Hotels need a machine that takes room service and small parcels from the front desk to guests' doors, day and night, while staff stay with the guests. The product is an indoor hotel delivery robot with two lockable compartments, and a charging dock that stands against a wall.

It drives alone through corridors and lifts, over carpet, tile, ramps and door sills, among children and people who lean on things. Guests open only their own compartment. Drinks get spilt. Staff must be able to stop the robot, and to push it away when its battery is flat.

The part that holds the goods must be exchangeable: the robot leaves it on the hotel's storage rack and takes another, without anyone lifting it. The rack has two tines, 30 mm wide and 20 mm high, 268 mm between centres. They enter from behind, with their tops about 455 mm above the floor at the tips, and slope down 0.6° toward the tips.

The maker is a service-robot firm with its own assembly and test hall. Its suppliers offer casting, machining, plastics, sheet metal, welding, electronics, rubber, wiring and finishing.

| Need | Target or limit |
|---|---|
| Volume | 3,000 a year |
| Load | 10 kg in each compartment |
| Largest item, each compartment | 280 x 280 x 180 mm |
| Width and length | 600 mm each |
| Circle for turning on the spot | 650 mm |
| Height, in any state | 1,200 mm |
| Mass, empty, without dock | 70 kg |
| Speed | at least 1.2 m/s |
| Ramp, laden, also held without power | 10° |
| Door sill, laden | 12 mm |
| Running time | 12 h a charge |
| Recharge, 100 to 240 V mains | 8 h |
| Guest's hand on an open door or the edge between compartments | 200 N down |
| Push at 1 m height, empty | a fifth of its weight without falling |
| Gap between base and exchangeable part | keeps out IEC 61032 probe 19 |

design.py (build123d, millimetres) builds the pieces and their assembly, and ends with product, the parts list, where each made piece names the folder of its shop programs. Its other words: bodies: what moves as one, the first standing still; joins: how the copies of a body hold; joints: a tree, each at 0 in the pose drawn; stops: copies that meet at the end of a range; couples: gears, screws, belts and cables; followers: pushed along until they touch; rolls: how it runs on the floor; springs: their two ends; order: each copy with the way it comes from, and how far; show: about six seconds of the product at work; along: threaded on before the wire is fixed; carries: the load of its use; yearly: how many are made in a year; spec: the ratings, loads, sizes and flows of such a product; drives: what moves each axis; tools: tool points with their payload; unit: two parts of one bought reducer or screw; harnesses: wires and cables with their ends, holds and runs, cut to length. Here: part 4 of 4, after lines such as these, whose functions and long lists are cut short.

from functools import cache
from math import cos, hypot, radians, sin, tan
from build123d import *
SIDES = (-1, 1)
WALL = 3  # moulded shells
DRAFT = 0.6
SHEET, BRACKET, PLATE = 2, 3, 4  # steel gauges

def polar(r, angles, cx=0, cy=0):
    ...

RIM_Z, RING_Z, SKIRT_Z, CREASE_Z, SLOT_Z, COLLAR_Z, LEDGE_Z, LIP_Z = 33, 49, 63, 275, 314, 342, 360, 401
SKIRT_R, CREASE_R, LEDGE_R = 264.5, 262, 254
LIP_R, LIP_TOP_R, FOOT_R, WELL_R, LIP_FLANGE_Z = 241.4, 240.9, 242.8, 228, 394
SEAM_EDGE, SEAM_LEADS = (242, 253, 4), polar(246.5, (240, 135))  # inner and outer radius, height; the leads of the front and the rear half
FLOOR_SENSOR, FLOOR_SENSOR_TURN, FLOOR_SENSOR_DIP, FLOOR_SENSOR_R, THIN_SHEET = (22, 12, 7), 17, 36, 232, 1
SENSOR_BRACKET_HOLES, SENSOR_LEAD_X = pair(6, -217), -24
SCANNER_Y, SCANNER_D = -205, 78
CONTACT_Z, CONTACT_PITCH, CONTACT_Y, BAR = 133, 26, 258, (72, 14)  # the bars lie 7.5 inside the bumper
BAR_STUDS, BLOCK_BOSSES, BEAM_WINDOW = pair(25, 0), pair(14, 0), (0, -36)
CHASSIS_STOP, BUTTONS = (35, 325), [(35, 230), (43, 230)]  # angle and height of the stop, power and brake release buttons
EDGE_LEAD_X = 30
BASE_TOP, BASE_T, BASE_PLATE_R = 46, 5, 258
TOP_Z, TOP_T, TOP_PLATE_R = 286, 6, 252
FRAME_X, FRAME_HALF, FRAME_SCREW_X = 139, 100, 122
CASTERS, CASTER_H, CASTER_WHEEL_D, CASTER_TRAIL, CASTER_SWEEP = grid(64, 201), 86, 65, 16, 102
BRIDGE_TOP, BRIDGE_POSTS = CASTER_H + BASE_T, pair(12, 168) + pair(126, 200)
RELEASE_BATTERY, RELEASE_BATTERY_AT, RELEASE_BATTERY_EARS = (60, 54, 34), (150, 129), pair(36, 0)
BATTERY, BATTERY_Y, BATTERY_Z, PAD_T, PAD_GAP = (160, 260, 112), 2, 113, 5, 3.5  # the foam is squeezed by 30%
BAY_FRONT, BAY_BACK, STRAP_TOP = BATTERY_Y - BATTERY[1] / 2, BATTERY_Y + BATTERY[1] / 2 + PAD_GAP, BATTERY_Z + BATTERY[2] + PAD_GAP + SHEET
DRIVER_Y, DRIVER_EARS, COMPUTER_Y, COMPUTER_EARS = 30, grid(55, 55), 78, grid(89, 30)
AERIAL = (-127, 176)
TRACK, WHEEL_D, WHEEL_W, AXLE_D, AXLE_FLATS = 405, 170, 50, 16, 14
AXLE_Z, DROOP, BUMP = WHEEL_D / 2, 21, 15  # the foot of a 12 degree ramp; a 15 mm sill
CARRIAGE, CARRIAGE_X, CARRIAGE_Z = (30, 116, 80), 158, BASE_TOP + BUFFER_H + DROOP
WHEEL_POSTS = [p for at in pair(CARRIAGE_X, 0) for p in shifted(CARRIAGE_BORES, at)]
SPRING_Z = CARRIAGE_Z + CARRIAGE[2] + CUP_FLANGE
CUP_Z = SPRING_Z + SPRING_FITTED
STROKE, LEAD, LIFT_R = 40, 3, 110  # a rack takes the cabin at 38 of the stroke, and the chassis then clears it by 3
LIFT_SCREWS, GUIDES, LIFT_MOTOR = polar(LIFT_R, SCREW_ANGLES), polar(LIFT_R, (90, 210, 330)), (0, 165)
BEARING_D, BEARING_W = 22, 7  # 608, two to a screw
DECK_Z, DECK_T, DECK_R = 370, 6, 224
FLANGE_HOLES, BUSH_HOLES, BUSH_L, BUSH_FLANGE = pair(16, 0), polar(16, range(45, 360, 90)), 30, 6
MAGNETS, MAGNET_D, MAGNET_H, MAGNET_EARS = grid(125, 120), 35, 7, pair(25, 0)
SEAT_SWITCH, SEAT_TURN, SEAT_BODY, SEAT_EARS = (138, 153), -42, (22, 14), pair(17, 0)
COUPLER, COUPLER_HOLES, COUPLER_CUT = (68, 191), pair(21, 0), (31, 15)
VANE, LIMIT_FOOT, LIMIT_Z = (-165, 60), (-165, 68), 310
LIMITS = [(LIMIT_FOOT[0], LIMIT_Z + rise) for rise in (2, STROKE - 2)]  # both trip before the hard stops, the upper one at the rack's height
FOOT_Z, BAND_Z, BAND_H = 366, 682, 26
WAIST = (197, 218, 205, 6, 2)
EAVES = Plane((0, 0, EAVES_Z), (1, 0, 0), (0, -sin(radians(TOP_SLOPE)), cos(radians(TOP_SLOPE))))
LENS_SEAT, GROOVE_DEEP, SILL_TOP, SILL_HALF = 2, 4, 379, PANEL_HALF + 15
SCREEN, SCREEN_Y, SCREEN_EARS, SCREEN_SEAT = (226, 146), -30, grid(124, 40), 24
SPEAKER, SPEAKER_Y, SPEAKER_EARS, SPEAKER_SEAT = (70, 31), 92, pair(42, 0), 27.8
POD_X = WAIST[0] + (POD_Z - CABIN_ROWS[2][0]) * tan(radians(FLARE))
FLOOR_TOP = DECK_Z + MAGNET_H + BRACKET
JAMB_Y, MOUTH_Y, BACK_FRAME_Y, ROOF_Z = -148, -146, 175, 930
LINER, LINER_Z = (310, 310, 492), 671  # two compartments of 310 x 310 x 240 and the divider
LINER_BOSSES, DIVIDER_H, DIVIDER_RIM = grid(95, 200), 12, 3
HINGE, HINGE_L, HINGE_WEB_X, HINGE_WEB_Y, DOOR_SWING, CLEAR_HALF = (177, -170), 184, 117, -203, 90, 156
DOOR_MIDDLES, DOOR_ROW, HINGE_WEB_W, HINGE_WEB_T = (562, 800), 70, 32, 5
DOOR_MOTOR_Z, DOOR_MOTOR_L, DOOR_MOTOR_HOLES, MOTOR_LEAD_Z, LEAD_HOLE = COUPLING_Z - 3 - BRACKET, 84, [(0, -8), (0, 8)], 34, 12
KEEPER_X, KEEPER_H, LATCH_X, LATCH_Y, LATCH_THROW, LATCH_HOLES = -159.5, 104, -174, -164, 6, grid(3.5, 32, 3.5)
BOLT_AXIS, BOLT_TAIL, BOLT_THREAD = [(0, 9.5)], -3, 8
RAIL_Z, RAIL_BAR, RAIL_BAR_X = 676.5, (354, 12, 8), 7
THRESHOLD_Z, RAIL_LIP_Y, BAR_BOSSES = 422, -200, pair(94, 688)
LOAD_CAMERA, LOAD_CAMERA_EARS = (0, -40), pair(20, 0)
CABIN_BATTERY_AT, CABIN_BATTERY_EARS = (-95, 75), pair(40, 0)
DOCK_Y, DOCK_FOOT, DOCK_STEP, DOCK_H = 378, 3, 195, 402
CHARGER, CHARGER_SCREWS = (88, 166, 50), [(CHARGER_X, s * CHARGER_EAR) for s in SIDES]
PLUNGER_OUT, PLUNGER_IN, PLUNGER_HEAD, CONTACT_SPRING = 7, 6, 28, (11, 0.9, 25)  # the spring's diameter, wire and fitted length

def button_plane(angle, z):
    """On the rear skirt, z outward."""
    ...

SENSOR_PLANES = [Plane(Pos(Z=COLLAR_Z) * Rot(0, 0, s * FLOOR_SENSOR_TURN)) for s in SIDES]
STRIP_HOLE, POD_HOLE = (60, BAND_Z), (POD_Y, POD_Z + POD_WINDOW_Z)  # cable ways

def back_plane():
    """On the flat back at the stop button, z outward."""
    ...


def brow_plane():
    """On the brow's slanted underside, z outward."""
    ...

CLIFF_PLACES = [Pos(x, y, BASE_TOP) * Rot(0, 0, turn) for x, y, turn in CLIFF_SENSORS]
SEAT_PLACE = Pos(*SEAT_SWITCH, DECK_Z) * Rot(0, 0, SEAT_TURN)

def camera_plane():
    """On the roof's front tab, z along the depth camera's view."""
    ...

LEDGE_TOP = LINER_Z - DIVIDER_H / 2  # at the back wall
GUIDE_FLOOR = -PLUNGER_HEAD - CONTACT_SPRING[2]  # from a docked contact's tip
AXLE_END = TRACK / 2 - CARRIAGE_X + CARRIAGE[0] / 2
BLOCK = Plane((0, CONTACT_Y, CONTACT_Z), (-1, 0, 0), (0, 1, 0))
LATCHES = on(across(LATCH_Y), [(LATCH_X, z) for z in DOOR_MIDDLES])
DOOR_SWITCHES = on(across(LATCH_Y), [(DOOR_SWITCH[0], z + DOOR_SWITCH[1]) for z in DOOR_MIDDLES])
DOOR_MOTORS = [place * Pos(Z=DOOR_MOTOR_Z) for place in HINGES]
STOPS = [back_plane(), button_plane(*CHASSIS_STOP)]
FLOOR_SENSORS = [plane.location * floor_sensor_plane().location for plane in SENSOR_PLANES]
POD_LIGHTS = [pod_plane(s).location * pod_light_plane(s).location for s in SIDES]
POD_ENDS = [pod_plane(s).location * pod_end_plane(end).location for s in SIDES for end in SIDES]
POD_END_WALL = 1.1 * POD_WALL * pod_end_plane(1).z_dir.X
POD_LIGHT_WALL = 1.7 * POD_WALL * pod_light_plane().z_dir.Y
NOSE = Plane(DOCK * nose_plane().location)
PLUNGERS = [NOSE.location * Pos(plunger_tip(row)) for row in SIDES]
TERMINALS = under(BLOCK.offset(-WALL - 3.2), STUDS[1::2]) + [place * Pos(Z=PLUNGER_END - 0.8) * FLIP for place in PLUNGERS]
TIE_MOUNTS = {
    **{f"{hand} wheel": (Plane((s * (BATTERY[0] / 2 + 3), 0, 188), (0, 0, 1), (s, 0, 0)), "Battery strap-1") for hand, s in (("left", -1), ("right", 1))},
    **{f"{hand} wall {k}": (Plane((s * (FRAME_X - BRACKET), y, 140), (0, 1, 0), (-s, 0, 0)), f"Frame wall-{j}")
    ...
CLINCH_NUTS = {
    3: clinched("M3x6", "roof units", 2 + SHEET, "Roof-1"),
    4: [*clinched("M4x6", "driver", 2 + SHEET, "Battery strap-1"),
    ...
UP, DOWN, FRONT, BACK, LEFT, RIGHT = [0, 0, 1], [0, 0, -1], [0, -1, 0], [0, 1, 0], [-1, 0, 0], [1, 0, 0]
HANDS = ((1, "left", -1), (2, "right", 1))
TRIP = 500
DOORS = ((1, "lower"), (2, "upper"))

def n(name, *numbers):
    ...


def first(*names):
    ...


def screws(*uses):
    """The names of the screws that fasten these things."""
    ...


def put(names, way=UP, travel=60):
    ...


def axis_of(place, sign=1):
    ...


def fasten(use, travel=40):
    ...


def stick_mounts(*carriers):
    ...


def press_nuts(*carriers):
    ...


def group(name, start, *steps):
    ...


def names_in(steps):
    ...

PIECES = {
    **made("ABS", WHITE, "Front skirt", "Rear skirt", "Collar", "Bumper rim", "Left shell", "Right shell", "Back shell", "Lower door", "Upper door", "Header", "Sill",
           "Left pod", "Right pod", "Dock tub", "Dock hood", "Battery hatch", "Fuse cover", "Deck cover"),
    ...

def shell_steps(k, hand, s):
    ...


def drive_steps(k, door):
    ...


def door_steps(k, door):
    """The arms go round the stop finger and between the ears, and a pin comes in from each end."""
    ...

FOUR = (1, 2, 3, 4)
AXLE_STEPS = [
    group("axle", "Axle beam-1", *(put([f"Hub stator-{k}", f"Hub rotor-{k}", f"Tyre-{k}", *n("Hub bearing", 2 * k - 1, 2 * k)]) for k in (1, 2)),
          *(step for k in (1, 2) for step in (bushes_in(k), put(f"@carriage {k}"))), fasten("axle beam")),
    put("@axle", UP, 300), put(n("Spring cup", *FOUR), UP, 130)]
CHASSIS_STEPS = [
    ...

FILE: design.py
    group("rear skirt", "Rear skirt-1", put("Stop button-2", STOPS[1].z_dir, 40), put("Stop nut-2", -STOPS[1].z_dir), put("Seam edge-2"),
          *(step for name, its_nut, at in zip(("Power", "Release"), ("Thin nut-5", "Release nut-1"), BUTTONS)
            for step in (put(f"{name} button-1", button_plane(*at).z_dir, 25), put(its_nut, -button_plane(*at).z_dir, 30)))),
    put("@rear skirt", BACK, 310), fasten("rear skirt"), put("Fuse cover-1", BACK, 20),
    put("Battery-1", FRONT, 420), fasten("battery"), put("Battery hatch-1", FRONT, 20)]

CABIN_STEPS = [
    group("cabin", "Cabin floor-1", put("Front frame-1"), put(first("Left wall", "Right wall")), put(n("Rack rail", 1, 2), BACK, 300), put(first("Threshold", "Waist rail"), FRONT), put("Roof-1", FRONT, 400),
          put(["Rail bar-1", *n("Latch bracket", 1, 2), *n("Hinge bracket", 1, 2)], FRONT), *press_nuts("Cabin floor-1", "Roof-1"),
          put(n("Standoff", 7, 8, 9, 10), DOWN, 12), put("Cabin coupler-1"), fasten("cabin coupler"), *stick_mounts(*first("Front frame", "Roof", "Left wall", "Right wall")),
          *(put([f"Latch case-{k}", f"Latch bolt-{k}"], FRONT) for k, _ in DOORS), fasten("latches"), put(n("Door buffer", *FOUR) + n("Door switch", 1, 2), FRONT), fasten("door switches"),
          *(step for door in DOORS for step in drive_steps(*door)), fasten("motor brackets"),
          *(step for door in DOORS for step in door_steps(*door)),
          put(first("Lower door", "Upper door"), FRONT), fasten("lower door"), fasten("upper door"),
          put("Depth camera-1", camera_plane().z_dir), fasten("depth camera"),
          put(first("Load camera", "Cabin battery")), fasten("roof units"), put("Cabin board-1"), fasten("cabin board"),
          put(["Waist sensor-1", *n("Front strip", 1, 2)], FRONT),
          *(step for hand in HANDS for step in shell_steps(*hand)),
          {"put": ["Sill-1"], "path": [[0, 8, 0], [0, 0, -40]]},
          group("waist bar", "Waist bar-1", put("Oval window-1", FRONT, 10)), put("@waist bar", FRONT), fasten("waist bar"),
          group("header", "Header-1", put("Brow-1", FRONT), put("Brow window-1", brow_plane().z_dir, 10)), put("@header", FRONT), fasten("header"),
          group("head", "Top cover-1", put(first("Screen gasket", "Speaker membrane"), -EAVES.z_dir), put("Speaker gasket-1", -EAVES.z_dir),
                put(first("Screen", "Speaker"), -EAVES.z_dir), fasten("screen"), fasten("speaker")),
          put("@head", EAVES.z_dir), fasten("top cover", 160),
          group("liner", "Liner-1", put("Spill dam-1", FRONT), {"put": ["Divider-1"], "path": [[0, 0, 10], [0, -330, 0]]}), put("@liner", [0, 1, tan(radians(DRAFT))], 400),
          group("back frame", "Back frame-1", *press_nuts("Back frame-1")), put("@back frame", BACK), fasten("back frame foot"), fasten("back frame top"), fasten("liner"), *stick_mounts("Back frame-1"),
          group("back", "Back shell-1", put("Stop button-1", back_plane().z_dir, 40), put("Stop nut-1", -back_plane().z_dir)), put("@back", BACK, 100), fasten("back shell")),
    put("@cabin", UP, 80)]

DOCK_STEPS = [
    group("dock", "Dock tub-1", put(n("Dock foot", *FOUR), DOWN, 10),
          group("nose", "Dock nose-1", put("Beacon-1", -NOSE.z_dir), put(n("Dock buffer", 1, 2) + n("Contact spring", 1, 2), NOSE.z_dir), put(n("Dock contact", 1, 2), NOSE.z_dir, 70)),
          put("@nose", NOSE.z_dir, 70), fasten("dock nose"), put(n("Contact washer", 1, 2), -NOSE.z_dir, 10), fasten("dock contacts"),
          group("charger", "Dock frame-1", put("Charger-1", BACK, 160), fasten("charger")),
          {"put": ["@charger"], "path": [[-6, 0, 0], [0, 0, 12], [0, 22, 0], [0, 0, 220]]}, fasten("dock frame"), put("Dock hood-1", UP, 220), fasten("dock hood")),
    put("@dock", BACK)]

MOVING = {
    "axle": [name for name in names_in(AXLE_STEPS) if not name.startswith(("Hub rotor", "Hub bearing", "Tyre"))],
    **{f"{hand} wheel": [f"Hub rotor-{k}", f"Tyre-{k}", *n("Hub bearing", 2 * k - 1, 2 * k)] for k, hand, _ in HANDS},
    **{f"caster {part} {k}": [f"Caster {part}-{k}"] for k in (1, 2, 3, 4) for part in ("fork", "wheel")},
    **{f"lift screw {k}": [f"Lead screw-{k}", f"Pulley-{k}", f"Set screw-{k}", f"Lock nut-{k + 4}", *n("Bearing inner ring", 2 * k - 1, 2 * k)] for k in (1, 2, 3)},
    "lift output": ["Lift output-1", "Pulley-4", "Set screw-4"],
    **{f"{door} door": [*names_in(door_steps(k, door)), f"Door output-{k}", f"Door coupling-{k}", f"{door.title()} door-1", *screws(f"{door} door")] for k, door in DOORS},
    **{f"{door} latch": [f"Latch bolt-{k}"] for k, door in DOORS},
    **{f"dock contact {k}": [f"Dock contact-{k}", f"Contact washer-{k}", screws("dock contacts")[k - 1]] for k in (1, 2)},
}
MOVING["dock"] = [name for name in names_in(DOCK_STEPS) if not any(name in body for body in MOVING.values())]
LIFTED = names_in([step for step in CHASSIS_STEPS if step.get("group") == "deck"] + CABIN_STEPS)
LIFTED += [f"{name}-{k}" for name in ("Lead nut", "Guide post", "Stop collar") for k in (1, 2, 3)] + ["Deck cover-1"] + screws("lead nuts", "guide posts", "stop collars", "deck cover")

JOINS = [
    *([f"{a}-1", f"{b}-1", "weld"] for a, others in {  # MIG stitches, before the powder coat
        "Front frame": ("Cabin floor", "Threshold", "Waist rail", "Rail bar", "Roof"), "Rail bar": ("Waist rail",),
        "Left wall": ("Cabin floor", "Front frame", "Roof"), "Right wall": ("Cabin floor", "Front frame", "Roof")}.items() for b in others),
    *([f"{name} bracket-{k}", "Front frame-1", "weld"] for name in ("Latch", "Hinge") for k, _ in DOORS),
    *([f"Rack rail-{k}", f"{hand.title()} wall-1", "weld"] for k, hand, _ in HANDS),
    *([f"Door arm-{k}", f"Door bracket-{(k + 1) // 2}", "weld"] for k in FOUR),  # MIG all round, with a mandrel through both eyes
    *([f"Standoff-{k}", "Board tray-1" if k < 7 else "Roof-1", "press"] for k in range(1, 11)),
    *([f"Contact stud-{k}", f"Contact bar-{(k + 1) // 2}", "press"] for k in range(1, 5)),
    *([f"Ball bush-{k + upper}", f"Wheel carriage-{(k + 1) // 2}", "glue"] for k in FOUR for upper in (0, 4)),  # retaining compound; a press fit would pinch the balls
    *([f"Clinch nut M{d}-{k}", carrier, "press"] for d, nuts in CLINCH_NUTS.items() for k, (_, carrier) in enumerate(nuts, 1)),
    *([f"Door bush-{k}", f"Hinge bracket-{(k + 1) // 2}", "press"] for k in FOUR),
    *([f"Shaft clip-{k}", f"Wheel post-{k}", "snap"] for k in FOUR),
    ["Battery hatch-1", "Front skirt-1", "snap"], ["Fuse cover-1", "Rear skirt-1", "snap"],
    *([f"Pot magnet-{k}", "Cabin floor-1", "magnet"] for k in FOUR),  # about 140 N each on the coated floor, under 10 N while their coils are fed
    *([f"Battery pad-{k}", carrier, "glue"] for k, carrier in enumerate(("Battery strap-1", "Board tray-1"), 1)),
    *([f"Door buffer-{k}", f"Latch bracket-{(k + 1) // 2}", "glue"] for k in range(1, 5)),
    *([f"Dock foot-{k}", "Dock tub-1", "glue"] for k in range(1, 5)),
    *([a, b, "glue"] for k, hand, _ in HANDS for b, pieces in {
        f"{hand.title()} shell-1": [f"Side strip-{k}", f"Side lens-{k}", "Sill-1"],
        f"{hand.title()} pod-1": [f"Pod lens-{k}", f"Pod lamp-{k}", *n("Pod window", 2 * k - 1, 2 * k), *n("Range sensor", 2 * k - 1, 2 * k)],
        "Waist rail-1": [f"Front strip-{k}"], f"Door frame-{k}": [f"Door lining-{k}"], "Dock nose-1": [f"Dock buffer-{k}"],
        f"Bumper rim-{k}": first("Safety edge", "Bumper ring")}.items() for a in pieces),
    *([f"Buffer-{k + upper}", f"Wheel post-{k}", "press"] for k in FOUR for upper in (0, 4)),
    *([f"{a}-1", f"{b}-1", "glue"] for a, b in (("Waist sensor", "Waist rail"), ("Oval window", "Waist bar"), ("Brow", "Header"), ("Brow window", "Brow"),
                                               ("Spill dam", "Liner"), ("Dock receiver", "Contact block"), ("Beacon", "Dock nose"))),
    ["Aerial-1", "Caster bridge-2", "glue"], ["Seam edge-1", "Collar-1", "glue"], ["Seam edge-2", "Rear skirt-1", "glue"],
    *([f"Floor sensor-{k}", f"Sensor bracket-{k}", "glue"] for k in (1, 2)),
    ["Screen gasket-1", "Top cover-1", "glue"], ["Speaker membrane-1", "Top cover-1", "glue"], ["Speaker gasket-1", "Speaker membrane-1", "glue"],
    *([f"Tie mount-{k}", carrier, "glue"] for k, (_, carrier) in enumerate(TIE_MOUNTS.values(), 1)),
    ["Divider-1", "Liner-1", "rests"],
]


def hinge(name, parent, at, axis, **more):
    return {"name": name, "type": "hinge", "on": parent, "moves": name, "at": list(at), "axis": axis, **more}


JOINTS = [
    {"name": "suspension", "type": "slide", "on": "chassis", "moves": "axle", "at": [*WHEEL_POSTS[0], CARRIAGE_Z + CARRIAGE[2] / 2], "axis": UP, "range": [-DROOP, BUMP]},
    *(hinge(f"{hand} wheel", "axle", (s * TRACK / 2, 0, AXLE_Z), RIGHT) for _, hand, s in HANDS),
    *(joint for k, (x, y) in enumerate(CASTERS, 1) for joint in (
        hinge(f"caster fork {k}", "chassis", (x, y, CASTER_H - 7), UP),
        hinge(f"caster wheel {k}", f"caster fork {k}", (x, y + CASTER_TRAIL, CASTER_WHEEL_D / 2), RIGHT))),
    {"name": "lift", "type": "slide", "on": "chassis", "moves": "cabin", "at": [*GUIDES[0], TOP_Z + BUSH_L / 2], "axis": UP, "range": [0, STROKE]},
    *(hinge(f"lift screw {k}", "chassis", (*at, TOP_Z + BEARING_W), UP) for k, at in enumerate(LIFT_SCREWS, 1)),
    hinge("lift output", "chassis", (*LIFT_MOTOR, TOP_Z - 20), UP),
    *(hinge(f"{door} door", "cabin", (*HINGE, z), UP, range=[0, DOOR_SWING], after={f"{door} latch": LATCH_THROW}) for (_, door), z in zip(DOORS, DOOR_MIDDLES)),
    *({"name": f"{door} latch", "type": "slide", "on": "cabin", "moves": f"{door} latch", "at": [LATCH_X, LATCH_Y - BOLT_AXIS[0][1], z], "axis": LEFT, "range": [0, LATCH_THROW]}
      for (_, door), z in zip(DOORS, DOOR_MIDDLES)),
    # No joint ties the dock to the robot: it stands against a wall and only touches the charge bars, and this slide is the gap between them
    {"name": "dock gap", "type": "slide", "on": "chassis", "moves": "dock", "at": [0, CONTACT_Y, CONTACT_Z], "axis": BACK, "range": [0, TRIP], "loose": True},
    *({"name": f"dock contact {k}", "type": "slide", "on": "dock", "moves": f"dock contact {k}", "at": list((place * Pos(Z=-PLUNGER_HEAD + 8)).position), "axis": axis_of(place),
       "range": [-PLUNGER_IN, PLUNGER_OUT]} for k, place in enumerate(PLUNGERS, 1)),
]


# ---- Wiring
# +24V    battery, 25.6 V, 15 A fuse on the power board (harness Battery, which also carries its charge gauge's CAN and its switch input)
# VCHARGE from the bars through a pair of diodes and 7.5 A, so the bars are dead off the dock; the controller reads it to know that it has docked
#         (Charge, Dock), and steers in by the dock's beacon (Beacon, Dock receiver)
# VDRIVE  behind two 30 A stop relays in series: wheel driver (Driver power, Driver CAN), which feeds both hub motors and reads their encoders
#         (Left wheel, Right wheel), and through 3 A the lift's bridge (Lift motor, Limits) and the magnets' release coils (Deck locks)
#         While the bridge lowers it also feeds those coils, so the lift never pulls the cabin down; a touch on either seam edge (Collar, Rear seam)
#         blocks its lowering input through a comparator, and the controller raises it again
# VBRAKE  25.6 V, 1 A: holds the wheels' spring brakes off while both stop channels are closed, or while the release key is turned (Buttons)
# VSPARE  25.6 V, 1 A: a small pack (Release battery), charged through a diode, that feeds only that key: 50 minutes of pushing with the main
#         battery flat, off or out. The key's second contact opens stop channel A
# VLOGIC  25.6 V, 3 A: computer (Computer, Aerial), which gives 5 V to the scanner (Scanner); 5 V for the cliff sensors (Floor, Rear cliff)
#         and the floor sensors (Collar). The bumper (Safety edge) works the wheel driver's quick-stop input through a comparator, with no program
#         between; its 2 mm of stroke serve for the 0.1 m/s at which the robot reverses, docks and comes within 0.2 m of anything that it sees
# VCABIN  25.6 V, 3 A, live only with a cabin seated, through the coupler (Deck, Riser) to the cabin board: screen (Screen) with cameras and speaker,
#         and 5 V 2 A for lights and sensors (Front loom, Left side, Right side). The screen sends obstacles over CAN as a scan, 16 kbit/s.
# VDOOR   door bridges (Doors) and latches (Front loom, with the door switches), behind a relay that stop channel A holds in on a live chassis,
#         and otherwise the cabin's own pack through a third contact of its stop button
# Stop channels A and B each run through the chassis' button (Buttons) and the cabin's (Riser) to one relay's coil. Without a cabin the seat switch
# bridges the cabin's button (Deck locks); the cabin's floor forces it open, so a broken wire or a dirty pin stops the robot.
# When a channel opens, the controller brakes the wheels (0.7 s) while a capacitor holds its relay in for about 1 s; then the drives are dead and the
# brakes shut. Before each start the controller checks that no relay has welded, then precharges the driver for 0.5 s through a third relay
# that needs both channels, and gives up if the bus stays low.
# The power button works the battery's own switch. The cabin's pack (Cabin battery) is on a relay that its controller lets go an hour after the
# chassis falls silent, unless it was told that it is being parked.
CAN = [("CANH", "AWG26 yellow", 0.05), ("CANL", "AWG26 green", 0.05)]


def supply(net, size, amps):
    return [(net, f"{size} red", amps), ("GND", f"{size} black", amps)]


def signals(*nets):
    return [(net, f"AWG26 {colour}", 0.02) for net, colour in zip(nets, ("white", "blue", "grey", "violet", "orange"))]


def supple(cores):
    return [(net, f"{size} silicone", amps) for net, size, amps in cores]


def stop_cores(feed, back):
    """Both channels to a pair of contacts and back."""
    return [(f"{net}_{channel}", f"AWG24 {colour}", 0.2) for channel, colours in (("A", ("red", "white")), ("B", ("orange", "blue"))) for net, colour in zip((feed, back), colours)]


def motor_cores(motor, size, amps):
    return [(f"{motor}_M1", f"{size} brown", amps), (f"{motor}_M2", f"{size} orange", amps), *supply("+3V3", "AWG26", 0.02), *signals(f"{motor}_A", f"{motor}_B")]


def small_unit(signal, amps):
    return supply("+5V", "AWG26", amps) + signals(signal)


def wires(a, b, cores, a_pin=1, b_pin=1):
    return [[net, f"{a}.{a_pin + k}", f"{b}.{b_pin + k}", size, amps] for k, (net, size, amps) in enumerate(cores)]


def socket(board, ref, **more):
    return {"board": f"{board} board-1", "ref": ref, **more}


def end(copy, by, at, out, **more):
    return {"on": copy, "by": by, "at": list(at), "out": list(out), **more}


def end_at(copy, by, place, at, out, **more):
    """An end that is given in the copy's own coordinates."""
    plane = Plane(place)
    return end(copy, by, plane.from_local_coords(at), plane.from_local_coords(out) - plane.origin, **more)


def screen_socket(by, x, y):
    return end_at("Screen-1", by, EAVES.location, (x, y, SCREEN_SEAT - 2), (0, 0, -1), row=RIGHT)


def ties(*names):
    return {name: {"tie": f"Tie mount-{k}", "at": list(plane.offset(8).origin), "along": list(plane.x_dir)} for k, (name, (plane, _)) in enumerate(TIE_MOUNTS.items(), 1) if name.startswith(names)}


def link(name, after, a, b, cores, *way, holds=None, cover=None):
    """A harness with two ends, pin to pin."""
    via = ["a", *way, "b"]
    return {"name": name, "after": after, "ends": {"a": a, "b": b}, "holds": holds or {}, "runs": [{"via": via, "cover": cover} if cover else via], "wires": wires("a", "b", cores)}


def ring(k, copy, out):
    return end(copy, "ring M4", TERMINALS[k].position, out, row=axis_of(TERMINALS[k]))


def tape(copy, at, way=RIGHT):
    return {"by": "tape", "on": copy, "at": list(at), "along": way}


def wheel_harness(k, hand, s):
    tie, z = f"{hand} wheel", STRAP_TOP + 16
    phases = [(f"{hand} {phase}", f"AWG16 {colour} silicone", 10) for phase, colour in zip("UVW", ("yellow", "green", "blue"))]
    feedback = [(f"{hand} {net}", size, amps) for net, size, amps in supple(supply("+5V", "AWG26", 0.05) + signals("HU", "HV", "HW", "A", "B"))]
    brake = supple([("VBRAKE", "AWG26 red", 0.35), ("BRAKE", "AWG26 brown", 0.35)])
    return {"name": tie.capitalize(), "after": "Power board-1", "holds": {**ties(tie), "strap": tape("Battery strap-1", (s * (BATTERY[0] / 2 + 5), 82, 195), BACK)},
            "ends": {"hub": end(f"Hub stator-{k}", "lead", (s * (TRACK / 2 - AXLE_END), 0, AXLE_Z), (-s, 0, 0), pitch=0.5), "brake": socket("Power", f"J{12 + k}"),
                     "power": end("Wheel driver-1", "MR30", (s * 48, 0, z), (s, 0, 0), row=BACK), "sense": end("Wheel driver-1", "JST PH 7", (s * 48, 30, z), (s, 0, 0), row=BACK)},
            "runs": [{"via": ["hub", 165, [s * 102, 0, 92], [s * 98, 25, 135], tie], "cover": "braid"}, *({"via": [tie, length, plug], "cover": "braid"} for length, plug in ((80, "power"), (95, "sense"))),
                     [tie, 95, [s * 92, 30, 208], "strap", 145, [s * 118, 130, 180], "brake"]],
            "wires": wires("hub", "power", phases) + wires("hub", "sense", feedback, 4) + wires("hub", "brake", brake, 11)}


def side_harness(k, hand, s):
    tie, wall = f"{hand} side", POD_X - WALL
    sensors = {f"range{j}": end_at(f"Range sensor-{j}", "lead", POD_ENDS[j - 1], (0, 0, -POD_END_WALL - 10), (0, 0, -1)) for j in (2 * k - 1, 2 * k)}
    return {"name": tie.capitalize(), "after": f"@{tie}", "holds": {**ties(tie, f"{hand} strip"), "pod": {"at": [s * (wall - 2), *POD_HOLE], "along": RIGHT}},
            "ends": {"board": socket("Cabin", f"J{5 + k}"), "strip": end(f"Side strip-{k}", "lead", (s * (WAIST[0] - GROOVE_DEEP - 1.4), *STRIP_HOLE), (-s, 0, 0)),
                     "lamp": end_at(f"Pod lamp-{k}", "lead", POD_LIGHTS[k - 1], (-s * 22, 0, -POD_LIGHT_WALL - 3), (0, 0, -1)), **sensors},
            "runs": [{"via": ["board", 180 - 30 * s, [s * 125, 50, 982], [s * 160, 45, 960], tie], "cover": "braid"}, [tie, 132, f"{hand} strip", 130, [s * 176, 55, 705], "strip"],
                     [tie, 110, "pod"], ["pod", 80, "lamp"], *(["pod", 55, name] for name in sensors)],
            "wires": [*wires("board", "strip", small_unit("LIGHT", 0.4)), *wires("board", "lamp", small_unit("LIGHT", 0.1), 4),
                      *(wire for pin, name in zip((7, 10), sensors) for wire in wires("board", name, small_unit(name.upper(), 0.05), pin))]}


CABIN_FEED, STOP_LOOP = supply("VCABIN", "AWG22", 2) + CAN, stop_cores("LOOP", "STOP")
RELEASE_COIL = supple([("VLIFT", "AWG26 red", 0.2), ("MAGNETS", "AWG26 violet", 0.2)])
UNDER_RAIL, CHARGER_TOP = RAIL_Z - 3.5, DOCK_FOOT + WALL + PLATE + CHARGER[2]
LEAD_WAYS = [list(plane.from_local_coords((SENSOR_LEAD_X, -WELL_R, 6))) for plane in SENSOR_PLANES]

HARNESSES = [
    {"name": "Battery", "after": "Power board-1", "holds": ties("left wall"),
     "ends": {"pack": end("Battery-1", "XT60", (-58, BAY_FRONT, 140), FRONT, row=UP, after="Battery-1"), "board": socket("Power", "J1"),
              "gauge": end("Battery-1", "JST XH 4", (-58, BAY_FRONT, 175), FRONT, row=UP, after="Battery-1"), "data": socket("Power", "J11")},
     "runs": [["board", 170, [-128, 165, 170], "left wall 1", 148, "left wall 2", 185, [-100, -170, 140], "pack"], ["data", 120, [-125, 150, 160], "left wall 1"], ["left wall 2", 180, [-100, -160, 170], "gauge"]],
     "wires": wires("pack", "board", supply("VBAT", "AWG14 silicone", 12)[::-1]) + wires("gauge", "data", signals("KEY1", "KEY2") + CAN)},
    link("Driver power", "Power board-1", end("Wheel driver-1", "XT60", (48, 62, STRAP_TOP + 16), RIGHT, row=BACK), socket("Power", "J2"), supply("VDRIVE", "AWG14 silicone", 10)[::-1],
         195, [88, 100, 246], [60, 150, 246], [48, 192, 228]),
    link("Driver CAN", "Power board-1", end("Wheel driver-1", "JST XH 5", (38, 95, STRAP_TOP + 10), BACK, row=LEFT), socket("Power", "J6"), CAN + [("GND", "AWG26 black", 0.05)] + signals("HALT"),
         100, [45, 150, 238], cover="twisted"),
    link("Release battery", "Power board-1", end("Release battery-1", "lead", (RELEASE_BATTERY_AT[0] - RELEASE_BATTERY[0] / 2, RELEASE_BATTERY_AT[1] + 18, BASE_TOP + 26), LEFT), socket("Power", "J20"),
         supply("VSPARE", "AWG24", 0.7), 120, [98, 150, 96], [85, 178, 112], cover="twisted"),
    link("Computer", "Power board-1", socket("Power", "J5"), end("Computer-1", "JST XH 4", (12, COMPUTER_Y + 48, 76), BACK, row=RIGHT), supply("VLOGIC", "AWG22", 0.7) + CAN, 95, [14, 166, 112], [12, 149, 95], cover="twisted"),
    {"name": "Aerial", "after": "Power board-1", "runs": [["computer", 130, [-122, 90, 78], [-120, 135, 92], "aerial"]],
     "ends": {"computer": end("Computer-1", "SMA", (-80, 62, 72), LEFT), "aerial": end("Aerial-1", "lead", (AERIAL[0], AERIAL[1] - 16, BRIDGE_TOP + 8), FRONT)},
     "cables": [{"kind": "coax", "d": 1.8, "from": "computer", "to": "aerial"}]},
    {"name": "Floor", "after": "Power board-1",
     "holds": {**ties("right wall"), **{f"bridge {k}": tape("Caster bridge-1", (x, y, BRIDGE_TOP + 2.5)) for k, x, y in ((1, 118, -170), (2, 20, -186), (3, -118, -170))}},
     "ends": {"board": socket("Power", "J12"), **{f"cliff{k}": end_at(f"Cliff sensor-{k}", "lead", place, (0, 0, 10), (0, 0, 1)) for k, place in enumerate(CLIFF_PLACES[:3], 1)}},
     "runs": [["board", 120, [125, 150, 140], "right wall 1", 148, "right wall 2", 135, [145, -140, 110], "bridge 1", 105, [80, -174, 95], "bridge 2", 145, [-80, -174, 95], "bridge 3", 115, [-165, -140, 100], "cliff1"],
              ["bridge 2", 110, [0, -222, 100], "cliff2"], ["right wall 2", 150, [160, -120, 120], "cliff3"]],
     "wires": [wire for k in (1, 2, 3) for wire in wires("board", f"cliff{k}", small_unit(f"CLIFF{k}", 0.03), 3 * k - 2)]},
    link("Safety edge", "Safety edge-1", socket("Power", "J15"), end("Safety edge-1", "lead", (EDGE_LEAD_X, ((SKIRT_R - WALL) ** 2 - EDGE_LEAD_X ** 2) ** 0.5, RING_Z + 7), FRONT, row=RIGHT), signals("BUMP", "GND"),
         75, "bridge", 80, [34, 238, 75], holds={"bridge": tape("Caster bridge-2", (40, 205, BRIDGE_TOP + 2), BACK)}),
    link("Rear cliff", "Power board-1", socket("Power", "J19"), end_at("Cliff sensor-4", "lead", CLIFF_PLACES[3], (0, 0, 10), (0, 0, 1)), small_unit("CLIFF4", 0.03),
         75, "bridge", 95, [-30, 234, 76], holds={"bridge": tape("Caster bridge-2", (-40, 205, BRIDGE_TOP + 2), BACK)}),
    link("Dock receiver", "@contacts", socket("Power", "J16"), end_at("Dock receiver-1", "lead", BLOCK.location, (*BEAM_WINDOW, -WALL - 6), (0, 0, -1)),
         supply("+5V", "AWG26", 0.02) + signals("BEAM1", "BEAM2"), 135, [38, 228, 105], cover="twisted"),
    *(wheel_harness(*hand) for hand in HANDS),
    {"name": "Charge", "after": "@contacts", "ends": {"board": socket("Power", "J3"), "minus": ring(0, "Contact stud-2", LEFT), "plus": ring(1, "Contact stud-4", LEFT)},
     "runs": [["board", 105, [-46, 229, 118], "minus"], ["board", 105, [-46, 229, 148], "plus"]],
     "wires": [["VCHARGE", "board.1", "plus.1", "AWG18 red silicone", 6], ["GND", "board.2", "minus.1", "AWG18 black silicone", 6]]},
    {"name": "Buttons", "after": "@lift", "holds": {"plate": tape("Top plate-1", (160, 112, TOP_Z - TOP_T - 3))},
     "ends": {"board": socket("Power", "J10"), "stop": end_at("Stop button-2", "JST XH 6", STOPS[1].location, (0, 0, -26), (0, 0, -1), row=UP),
              **{name.lower(): end_at(f"{name} button-1", by, button_plane(*at).location, (0, 0, -deep), (0, 0, -1), row=UP)
                 for name, by, deep, at in zip(("Power", "Release"), ("JST PH 2", "JST PH 4"), (14, 22), BUTTONS)}},
     "runs": [["board", 150, [130, 150, 230], "plate", 110, [187, 130, 280], "stop"], ["plate", 115, "power"], ["plate", 125, "release"]],
     "wires": [*wires("board", "stop", stop_cores("FEED", "LOOP")), *wires("board", "power", signals("KEY1", "KEY2"), 5),
               *wires("board", "release", [("SPARE", "AWG24 red", 0.7), ("PUSH", "AWG24 grey", 0.7), ("FUSED_A", "AWG24 brown", 0.2), ("FEED_A", "AWG24 violet", 0.2)], 7)]},
    {"name": "Collar", "after": "@collar",
     "holds": {**{f"collar {k}": tape("Collar-1", (*polar(200, [a])[0], COLLAR_Z + WALL + 2), [-sin(radians(a)), cos(radians(a)), 0]) for k, a in enumerate((268, 236, 200), 1)},
               **{f"plate {k}": tape("Top plate-1", (*at, TOP_Z + 3), BACK) for k, at in enumerate(((-203, 40), (-183, 125)), 1)}},
     "ends": {"board": socket("Power", "J17", fitted_in_place=True), "seam": end("Seam edge-1", "lead", (*SEAM_LEADS[0], LEDGE_Z), DOWN, pitch=1),
              **{f"floor{k}": end_at(f"Floor sensor-{k}", "lead", place, (-FLOOR_SENSOR[0] / 2, 0, 3), (-1, 0, 0), pitch=1) for k, place in enumerate(FLOOR_SENSORS, 1)}},
     "runs": [["floor2", 85, LEAD_WAYS[1], "collar 1", 115, "collar 2"], ["floor1", 80, LEAD_WAYS[0], "collar 2"], ["seam", 105, LEAD_WAYS[0], "collar 2"],
              {"via": ["collar 2", 130, "collar 3", 140, [-205, 0, 335], "plate 1", 90, "plate 2", 195, [-160, 162, 283], [-135, 172, 225], "board"], "cover": "braid"}],
     "wires": [*(wire for k in (1, 2) for wire in wires("board", f"floor{k}", small_unit(f"FLOOR{k}", 0.1), 3 * k - 2)), *wires("board", "seam", signals("SEAM1", "GND"), 7)]},
    link("Rear seam", "@collar", socket("Power", "J18", fitted_in_place=True), end("Seam edge-2", "lead", (*SEAM_LEADS[1], LEDGE_Z), DOWN, pitch=1), signals("SEAM2", "GND"),
         145, [-140, 178, 283], "plate", 115, holds={"plate": tape("Top plate-1", (-160, 185, TOP_Z + 2), LEFT)}, cover="twisted"),
    link("Scanner", "@lift", end("Scanner-1", "JST GH 4", (0, SCANNER_Y, TOP_Z), DOWN, row=RIGHT), end("Computer-1", "JST GH 4", (80, 62, 72), RIGHT, row=BACK),
         supply("+5V", "AWG26", 0.4) + signals("SCAN_TX", "SCAN_RX"), 85, "plate", 130, "front", 120, "top", 90, "rear", 150, [122, 58, 110], cover="braid",
         holds={"plate": tape("Top plate-1", (58, -168, TOP_Z - TOP_T - 2.5), [1, 1, 0]),
                **{name: tape("Frame wall-2", (FRAME_X - BRACKET - 2.5, y, z), way) for name, y, z, way in (("front", -80, 262, BACK), ("top", 35, 262, BACK), ("rear", 80, 200, UP))}}),
    link("Lift motor", "@lift", end("Lift motor-1", "lead", (-114, LIFT_MOTOR[1], TOP_Z - TOP_T - 24), LEFT), socket("Power", "J7"), motor_cores("LIFT", "AWG22", 2.5), 150, [-135, 195, 200], cover="braid"),
    {"name": "Limits", "after": "@lift", "holds": {"fork": {"at": [-145, 145, 275], "along": UP}},
     "ends": {"board": socket("Power", "J8"), **{net: end(f"Limit switch-{k}", "lead", (x, LIMIT_FOOT[1] + 25.5, z), BACK) for k, net, (x, z) in zip((1, 2), ("DOWN", "UP"), LIMITS)}},
     "runs": [["board", 120, "fork"], ["fork", 75, "DOWN"], ["fork", 105, "UP"]],
     "wires": [wire for pin, net in ((1, "DOWN"), (4, "UP")) for wire in wires("board", net, supply("VLOGIC", "AWG26", 0.02) + signals(net), pin)]},
    link("Deck", "@deck", socket("Power", "J4"), end("Deck coupler-1", "lead", (*COUPLER, DECK_Z - 12), DOWN, row=LEFT),
         supple(CABIN_FEED + STOP_LOOP + signals("SEATED")), 240, [85, 205, 225], cover="braid"),
    {"name": "Deck locks", "after": "Seat switch-1", "holds": {**ties("deck"), "fork": {"at": [*SEAT_SWITCH, 305], "along": UP}},
     "ends": {"board": {**socket("Power", "J9"), "after": "@deck"}, "seat": end_at("Seat switch-1", "lead", SEAT_PLACE, (0, 0, -30), (0, 0, -1)),
              **{f"magnet{k}": end(f"Pot magnet-{k}", "lead", (x, y - s * MAGNET_D / 2, DECK_Z - 14), (0, -s, 0)) for k, (x, y), s in zip(FOUR, MAGNETS, 2 * SIDES)}},
     "runs": [{"via": ["board", 230, [135, 185, 215], "fork"], "cover": "braid"}, ["fork", 40, "seat"], ["fork", 115, [168, 120, 345], "deck 1", 115, "deck 2", 185, "deck 3"],
              *([f"deck {tie}", length, f"magnet{k}"] for k, tie, length in zip(FOUR, (3, 3, 2, 1), (130, 130, 130, 70)))],
     "wires": wires("board", "seat", supple(STOP_LOOP)) + [wire for k in FOUR for wire in wires("board", f"magnet{k}", RELEASE_COIL, 3 + 2 * k)]},

    {"name": "Riser", "after": ties("riser 5")["riser 5"]["tie"], "holds": {**ties("riser"), "frame": tape("Back frame-1", (0, BACK_FRAME_Y + SHEET + 3, 464))},
     "ends": {"coupler": end("Cabin coupler-1", "lead", (*COUPLER, FLOOR_TOP + 8), UP, row=LEFT), "board": socket("Cabin", "J1"),
              "stop": end_at("Stop button-1", "JST XH 6", back_plane().location, (0, 0, -26), (0, 0, -1), row=UP)},
     "runs": [{"via": ["coupler", 75, "riser 1", 115, "riser 2", 115, "riser 3", 115, "riser 4", 115, "riser 5", 135, [68, 170, 975], "board"], "cover": "twisted"},
              {"via": ["riser 1", 105, [45, 186, 490], "frame", 150, [-50, 186, 480], "stop"], "cover": "twisted"}],
     "wires": [*wires("coupler", "board", CABIN_FEED), *wires("coupler", "board", signals("SEATED>GND"), 9, 5),
               *wires("coupler", "stop", STOP_LOOP[:1], 5), *wires("stop", "board", STOP_LOOP[1:2], 2, 6), *wires("board", "coupler", STOP_LOOP[1:2], 7, 6),
               *wires("coupler", "stop", STOP_LOOP[2:], 7, 3), *wires("board", "stop", signals("FEED_C", "STOP_C"), 8, 5)]},
    link("Cabin battery", "Cabin board-1", end("Cabin battery-1", "lead", (CABIN_BATTERY_AT[0] + 34, 120, ROOF_Z + 34), RIGHT), socket("Cabin", "J2"), supply("VPACK", "AWG20 silicone", 2), 55),
    {"name": "Doors", "after": "Cabin board-1", "holds": ties("hinge", "roof 3"),
     "ends": {"board": socket("Cabin", "J4"),
              **{door: end_at(f"Door motor-{k}", "JST GH 6", DOOR_MOTORS[k - 1], (0, 0, -DOOR_MOTOR_L), (0, 0, -1), row=RIGHT) for k, door in DOORS}},
     "runs": [{"via": ["board", 125, "roof 3", 195, [150, -128, 955], [177, -138, 945], "hinge 4", 86, "hinge 3", 106, "hinge 2", 141, "hinge 1"], "cover": "braid"},
              *({"via": [f"hinge {2 * k - 1}", 127, [HINGE[0], JAMB_Y, z - HINGE_L / 2 + MOTOR_LEAD_Z], door], "cover": "braid"} for (k, door), z in zip(DOORS, DOOR_MIDDLES))],
     "wires": [wire for k, door in DOORS for wire in wires("board", door, motor_cores(door.upper(), "AWG26", 0.3), 6 * k - 5)]},
    {"name": "Front loom", "after": "Waist sensor-1",
     "ends": {"board": socket("Cabin", "J5"), "waist": socket("Cabin", "J8"), "sensor": end("Waist sensor-1", "lead", (0, RAIL_LIP_Y - 5, BAND_Z - 9), DOWN, row=RIGHT),
              **{f"strip{k}": end(f"Front strip-{k}", "lead", (s * 32, RAIL_LIP_Y - 1.8, BAND_Z - 1), DOWN, row=RIGHT) for k, _, s in HANDS},
              **{f"latch{k}": end_at(f"Latch case-{k}", "lead", LATCHES[k - 1], (-6, 28, 11), (0, 1, 0), row=RIGHT) for k, _ in DOORS},
              **{f"switch{k}": end_at(f"Door switch-{k}", "lead", DOOR_SWITCHES[k - 1], (0, 11.5, 5), (0, 1, 0), row=RIGHT) for k, _ in DOORS}},
     "holds": {**ties("jamb", "roof 1", "roof 2"), "rail": tape("Waist rail-1", (-70, -180, UNDER_RAIL))},
     "runs": [{"via": ["board", 140, "roof 1", 105, "roof 2", 125, [-165, -156, 946], "jamb 3", 161, "jamb 2", 51, "jamb 1"], "cover": "tape"},
              ["waist", 130, "roof 1"], ["jamb 1", 140, [-170, -164, 662], "rail"], ["rail", 55, "strip1"], ["rail", 90, "sensor"], ["rail", 125, "strip2"],
              *([f"jamb {2 * k - 1}", length, f"{part}{k}"] for k, part, length in ((1, "latch", 115), (1, "switch", 80), (2, "latch", 85), (2, "switch", 50)))],
     "wires": [*wires("waist", "strip1", small_unit("LIGHT", 0.1)), *wires("waist", "strip2", small_unit("LIGHT", 0.1), 4), *wires("waist", "sensor", small_unit("PRESENCE", 0.05), 7),
               *(wire for k, door in DOORS for wire in wires("board", f"switch{k}", supply("+24V", "AWG26", 0.02) + signals(f"{door.upper()}_SHUT"), 3 * k - 2)),
               *(wire for k, door in DOORS for wire in wires("board", f"latch{k}", [("VDOOR", "AWG24 red", 0.6), (f"{door.upper()}_LATCH", "AWG24 blue", 0.6)], 5 + 2 * k))]},
    *(side_harness(*hand) for hand in HANDS),
    link("Screen", "Cabin board-1", socket("Cabin", "J3"), screen_socket("JST PH 4", 60, -30), supply("+24V", "AWG24", 0.6) + CAN, 170, cover="twisted"),
    link("Load camera", "Cabin board-1", end("Load camera-1", "lead", (LOAD_CAMERA[0], LOAD_CAMERA[1] - 14, ROOF_Z + 6), FRONT), screen_socket("JST GH 5", 60, -80),
         supply("+5V", "AWG26", 0.2) + signals("D-", "D+"), 150, cover="twisted"),
    {"name": "Depth camera", "after": "Cabin board-1", "runs": [["camera", 260, [-85, -160, 948], "screen"]],
     "ends": {"camera": end_at("Depth camera-1", "USB-C", camera_plane().location, (-45, 4, 7), (-1, 0, 0), row=BACK), "screen": screen_socket("USB-C", -45, -10)},
     "cables": [{"kind": "USB cable", "d": 3.5, "from": "camera", "to": "screen", "amps": 0.5}]},
    link("Speaker", "Speaker-1", end_at("Speaker-1", "lead", EAVES.location, (0, SPEAKER_Y, SPEAKER_SEAT - 2), (0, 0, -1)), screen_socket("JST PH 2", 0, 35), signals("SPK+", "SPK-"), 75),
    {"name": "Dock", "after": "@charger",
     "ends": {"charger": end("Charger-1", "lead", (60, DOCK_Y, CHARGER_TOP), UP), "minus": ring(2, screws("dock contacts")[0], RIGHT), "plus": ring(3, screws("dock contacts")[1], RIGHT)},
     "runs": [["charger", 115, "minus"], ["charger", 135, "plus"]],
     "wires": [["VCHARGE", "charger.1", "plus.1", "AWG18 red silicone", 6], ["GND", "charger.2", "minus.1", "AWG18 black silicone", 6]]},
    link("Beacon", "@charger", end("Charger-1", "JST PH 2", (10, DOCK_Y - 25, CHARGER_TOP), UP, row=RIGHT),
         end_at("Beacon-1", "lead", NOSE.location, (*BEAM_WINDOW, -WALL - 6), (0, 0, -1)), supply("+5V", "AWG26", 0.1), 105),
]

product = {
    "name": "Hotel delivery robot",
    "yearly": 3000,
    "pieces": PIECES,
    "bodies": {"chassis": ["Base plate-1"], "cabin": [name for name in LIFTED if not any(name in body for body in MOVING.values())], **MOVING},
    "joins": JOINS,
    "joints": JOINTS,
    "stops": [
        {"joint": "suspension", "at": -DROOP, "between": first("Ball bush", "Buffer")},
        {"joint": "suspension", "at": BUMP, "between": ["Spring cup-1", "Buffer-5"]},
        *({"joint": f"dock contact {k}", "at": at, "between": [f"{name}-{k}", "Dock nose-1"]} for k in (1, 2) for at, name in ((-PLUNGER_IN, "Dock contact"), (PLUNGER_OUT, "Contact washer"))),
        *({"joint": f"{door} door", "at": DOOR_SWING, "between": [f"Door arm-{2 * k}", f"Hinge bracket-{k}"]} for k, door in DOORS),
        {"joint": "lift", "at": 0, "between": first("Guide bush", "Guide post")},
        {"joint": "lift", "at": STROKE, "between": first("Top plate", "Stop collar")}],
    "couples": [
        *({"follows": f"lift screw {k}", "drive": "lift", "ratio": -360 / LEAD, "between": [f"Lead screw-{k}", f"Lead nut-{k}"], "unit": True} for k in (1, 2, 3)),
        {"follows": "lift output", "drive": "lift screw 1", "between": ["Pulley-4", "Pulley-1"], "belt": "Belt-1"}],
    "followers": [{"joint": f"dock contact {k}", "between": [f"Dock contact-{k}", f"Contact bar-{k}"], "toward": 1} for k in (1, 2)],
    "springs": [
        *({"copy": f"Spring-{k}", "from": ["axle", [*at, SPRING_Z]], "to": ["chassis", [*at, CUP_Z]]} for k, at in enumerate(WHEEL_POSTS, 1)),
        *({"copy": f"Contact spring-{k}", "from": ["dock", list((place * Pos(Z=GUIDE_FLOOR)).position)], "to": [f"dock contact {k}", list((place * Pos(Z=-PLUNGER_HEAD)).position)]}
          for k, place in enumerate(PLUNGERS, 1))],
    "rolls": {"along": FRONT, "wheels": [*([f"{hand} wheel", f"Tyre-{k}"] for k, hand, _ in HANDS), *([f"caster wheel {k}", f"Caster wheel-{k}"] for k in (1, 2, 3, 4))]},
    "drives": [
        *({"joint": f"{hand} wheel", "by": [f"Hub stator-{k}", f"Hub rotor-{k}"], "rated": 8.5, "peak": 16, "speed": 945, "brake": True} for k, hand, _ in HANDS),
        # The lift has no brake of its own: the Tr12x3 thread locks itself
        {"joint": "lift", "by": first("Lift motor", "Lift output"), "rated": 950, "peak": 1300, "speed": 10, "brake": True},  # the bridge chops at 3.5 A
        *({"joint": f"{door} door", "by": [f"Door motor-{k}", f"Door output-{k}"], "rated": 1, "peak": 1.5, "speed": 60} for k, door in DOORS),
        *({"joint": f"{door} latch", "by": [f"Latch case-{k}", f"Latch bolt-{k}"], "rated": 12, "peak": 12, "speed": 100} for k, door in DOORS)],
    "tools": [{"on": "Liner-1", "at": [0, 0, LINER_Z - LINER[2] / 2], "payload_kg": 10}, {"on": "Divider-1", "at": [0, 0, LEDGE_TOP + DIVIDER_H], "payload_kg": 10}],
    "carries": [{"on": ["Liner-1"], "newtons": 100}, {"on": ["Divider-1"], "newtons": 100}],
    "harnesses": HARNESSES,
    "order": CHASSIS_STEPS + CABIN_STEPS + DOCK_STEPS,
    "show": [
        {"move": {"lift": STROKE}, "seconds": 1.5}, {"move": {"roll": TRIP, "dock gap": TRIP}, "seconds": 1.5}, {"move": {"lift": 0}, "seconds": 1.5},
        *({"move": {f"{door} {joint}": to for _, door in DOORS}, "seconds": seconds}
          for joint, to, seconds in (("latch", LATCH_THROW, 0.2), ("door", DOOR_SWING, 1.5), ("door", 0, 1.5), ("latch", 0, 0.2))),
        {"move": {"roll": 0, "dock gap": 0}, "seconds": 1.5}],
    "spec": {"grams": 64000, "size": [535, None, 1050], "volts": 25.6, "watts": 60, "run_hours": 12},  # mass: an estimate, 60 kg of robot and 4 kg of dock
}
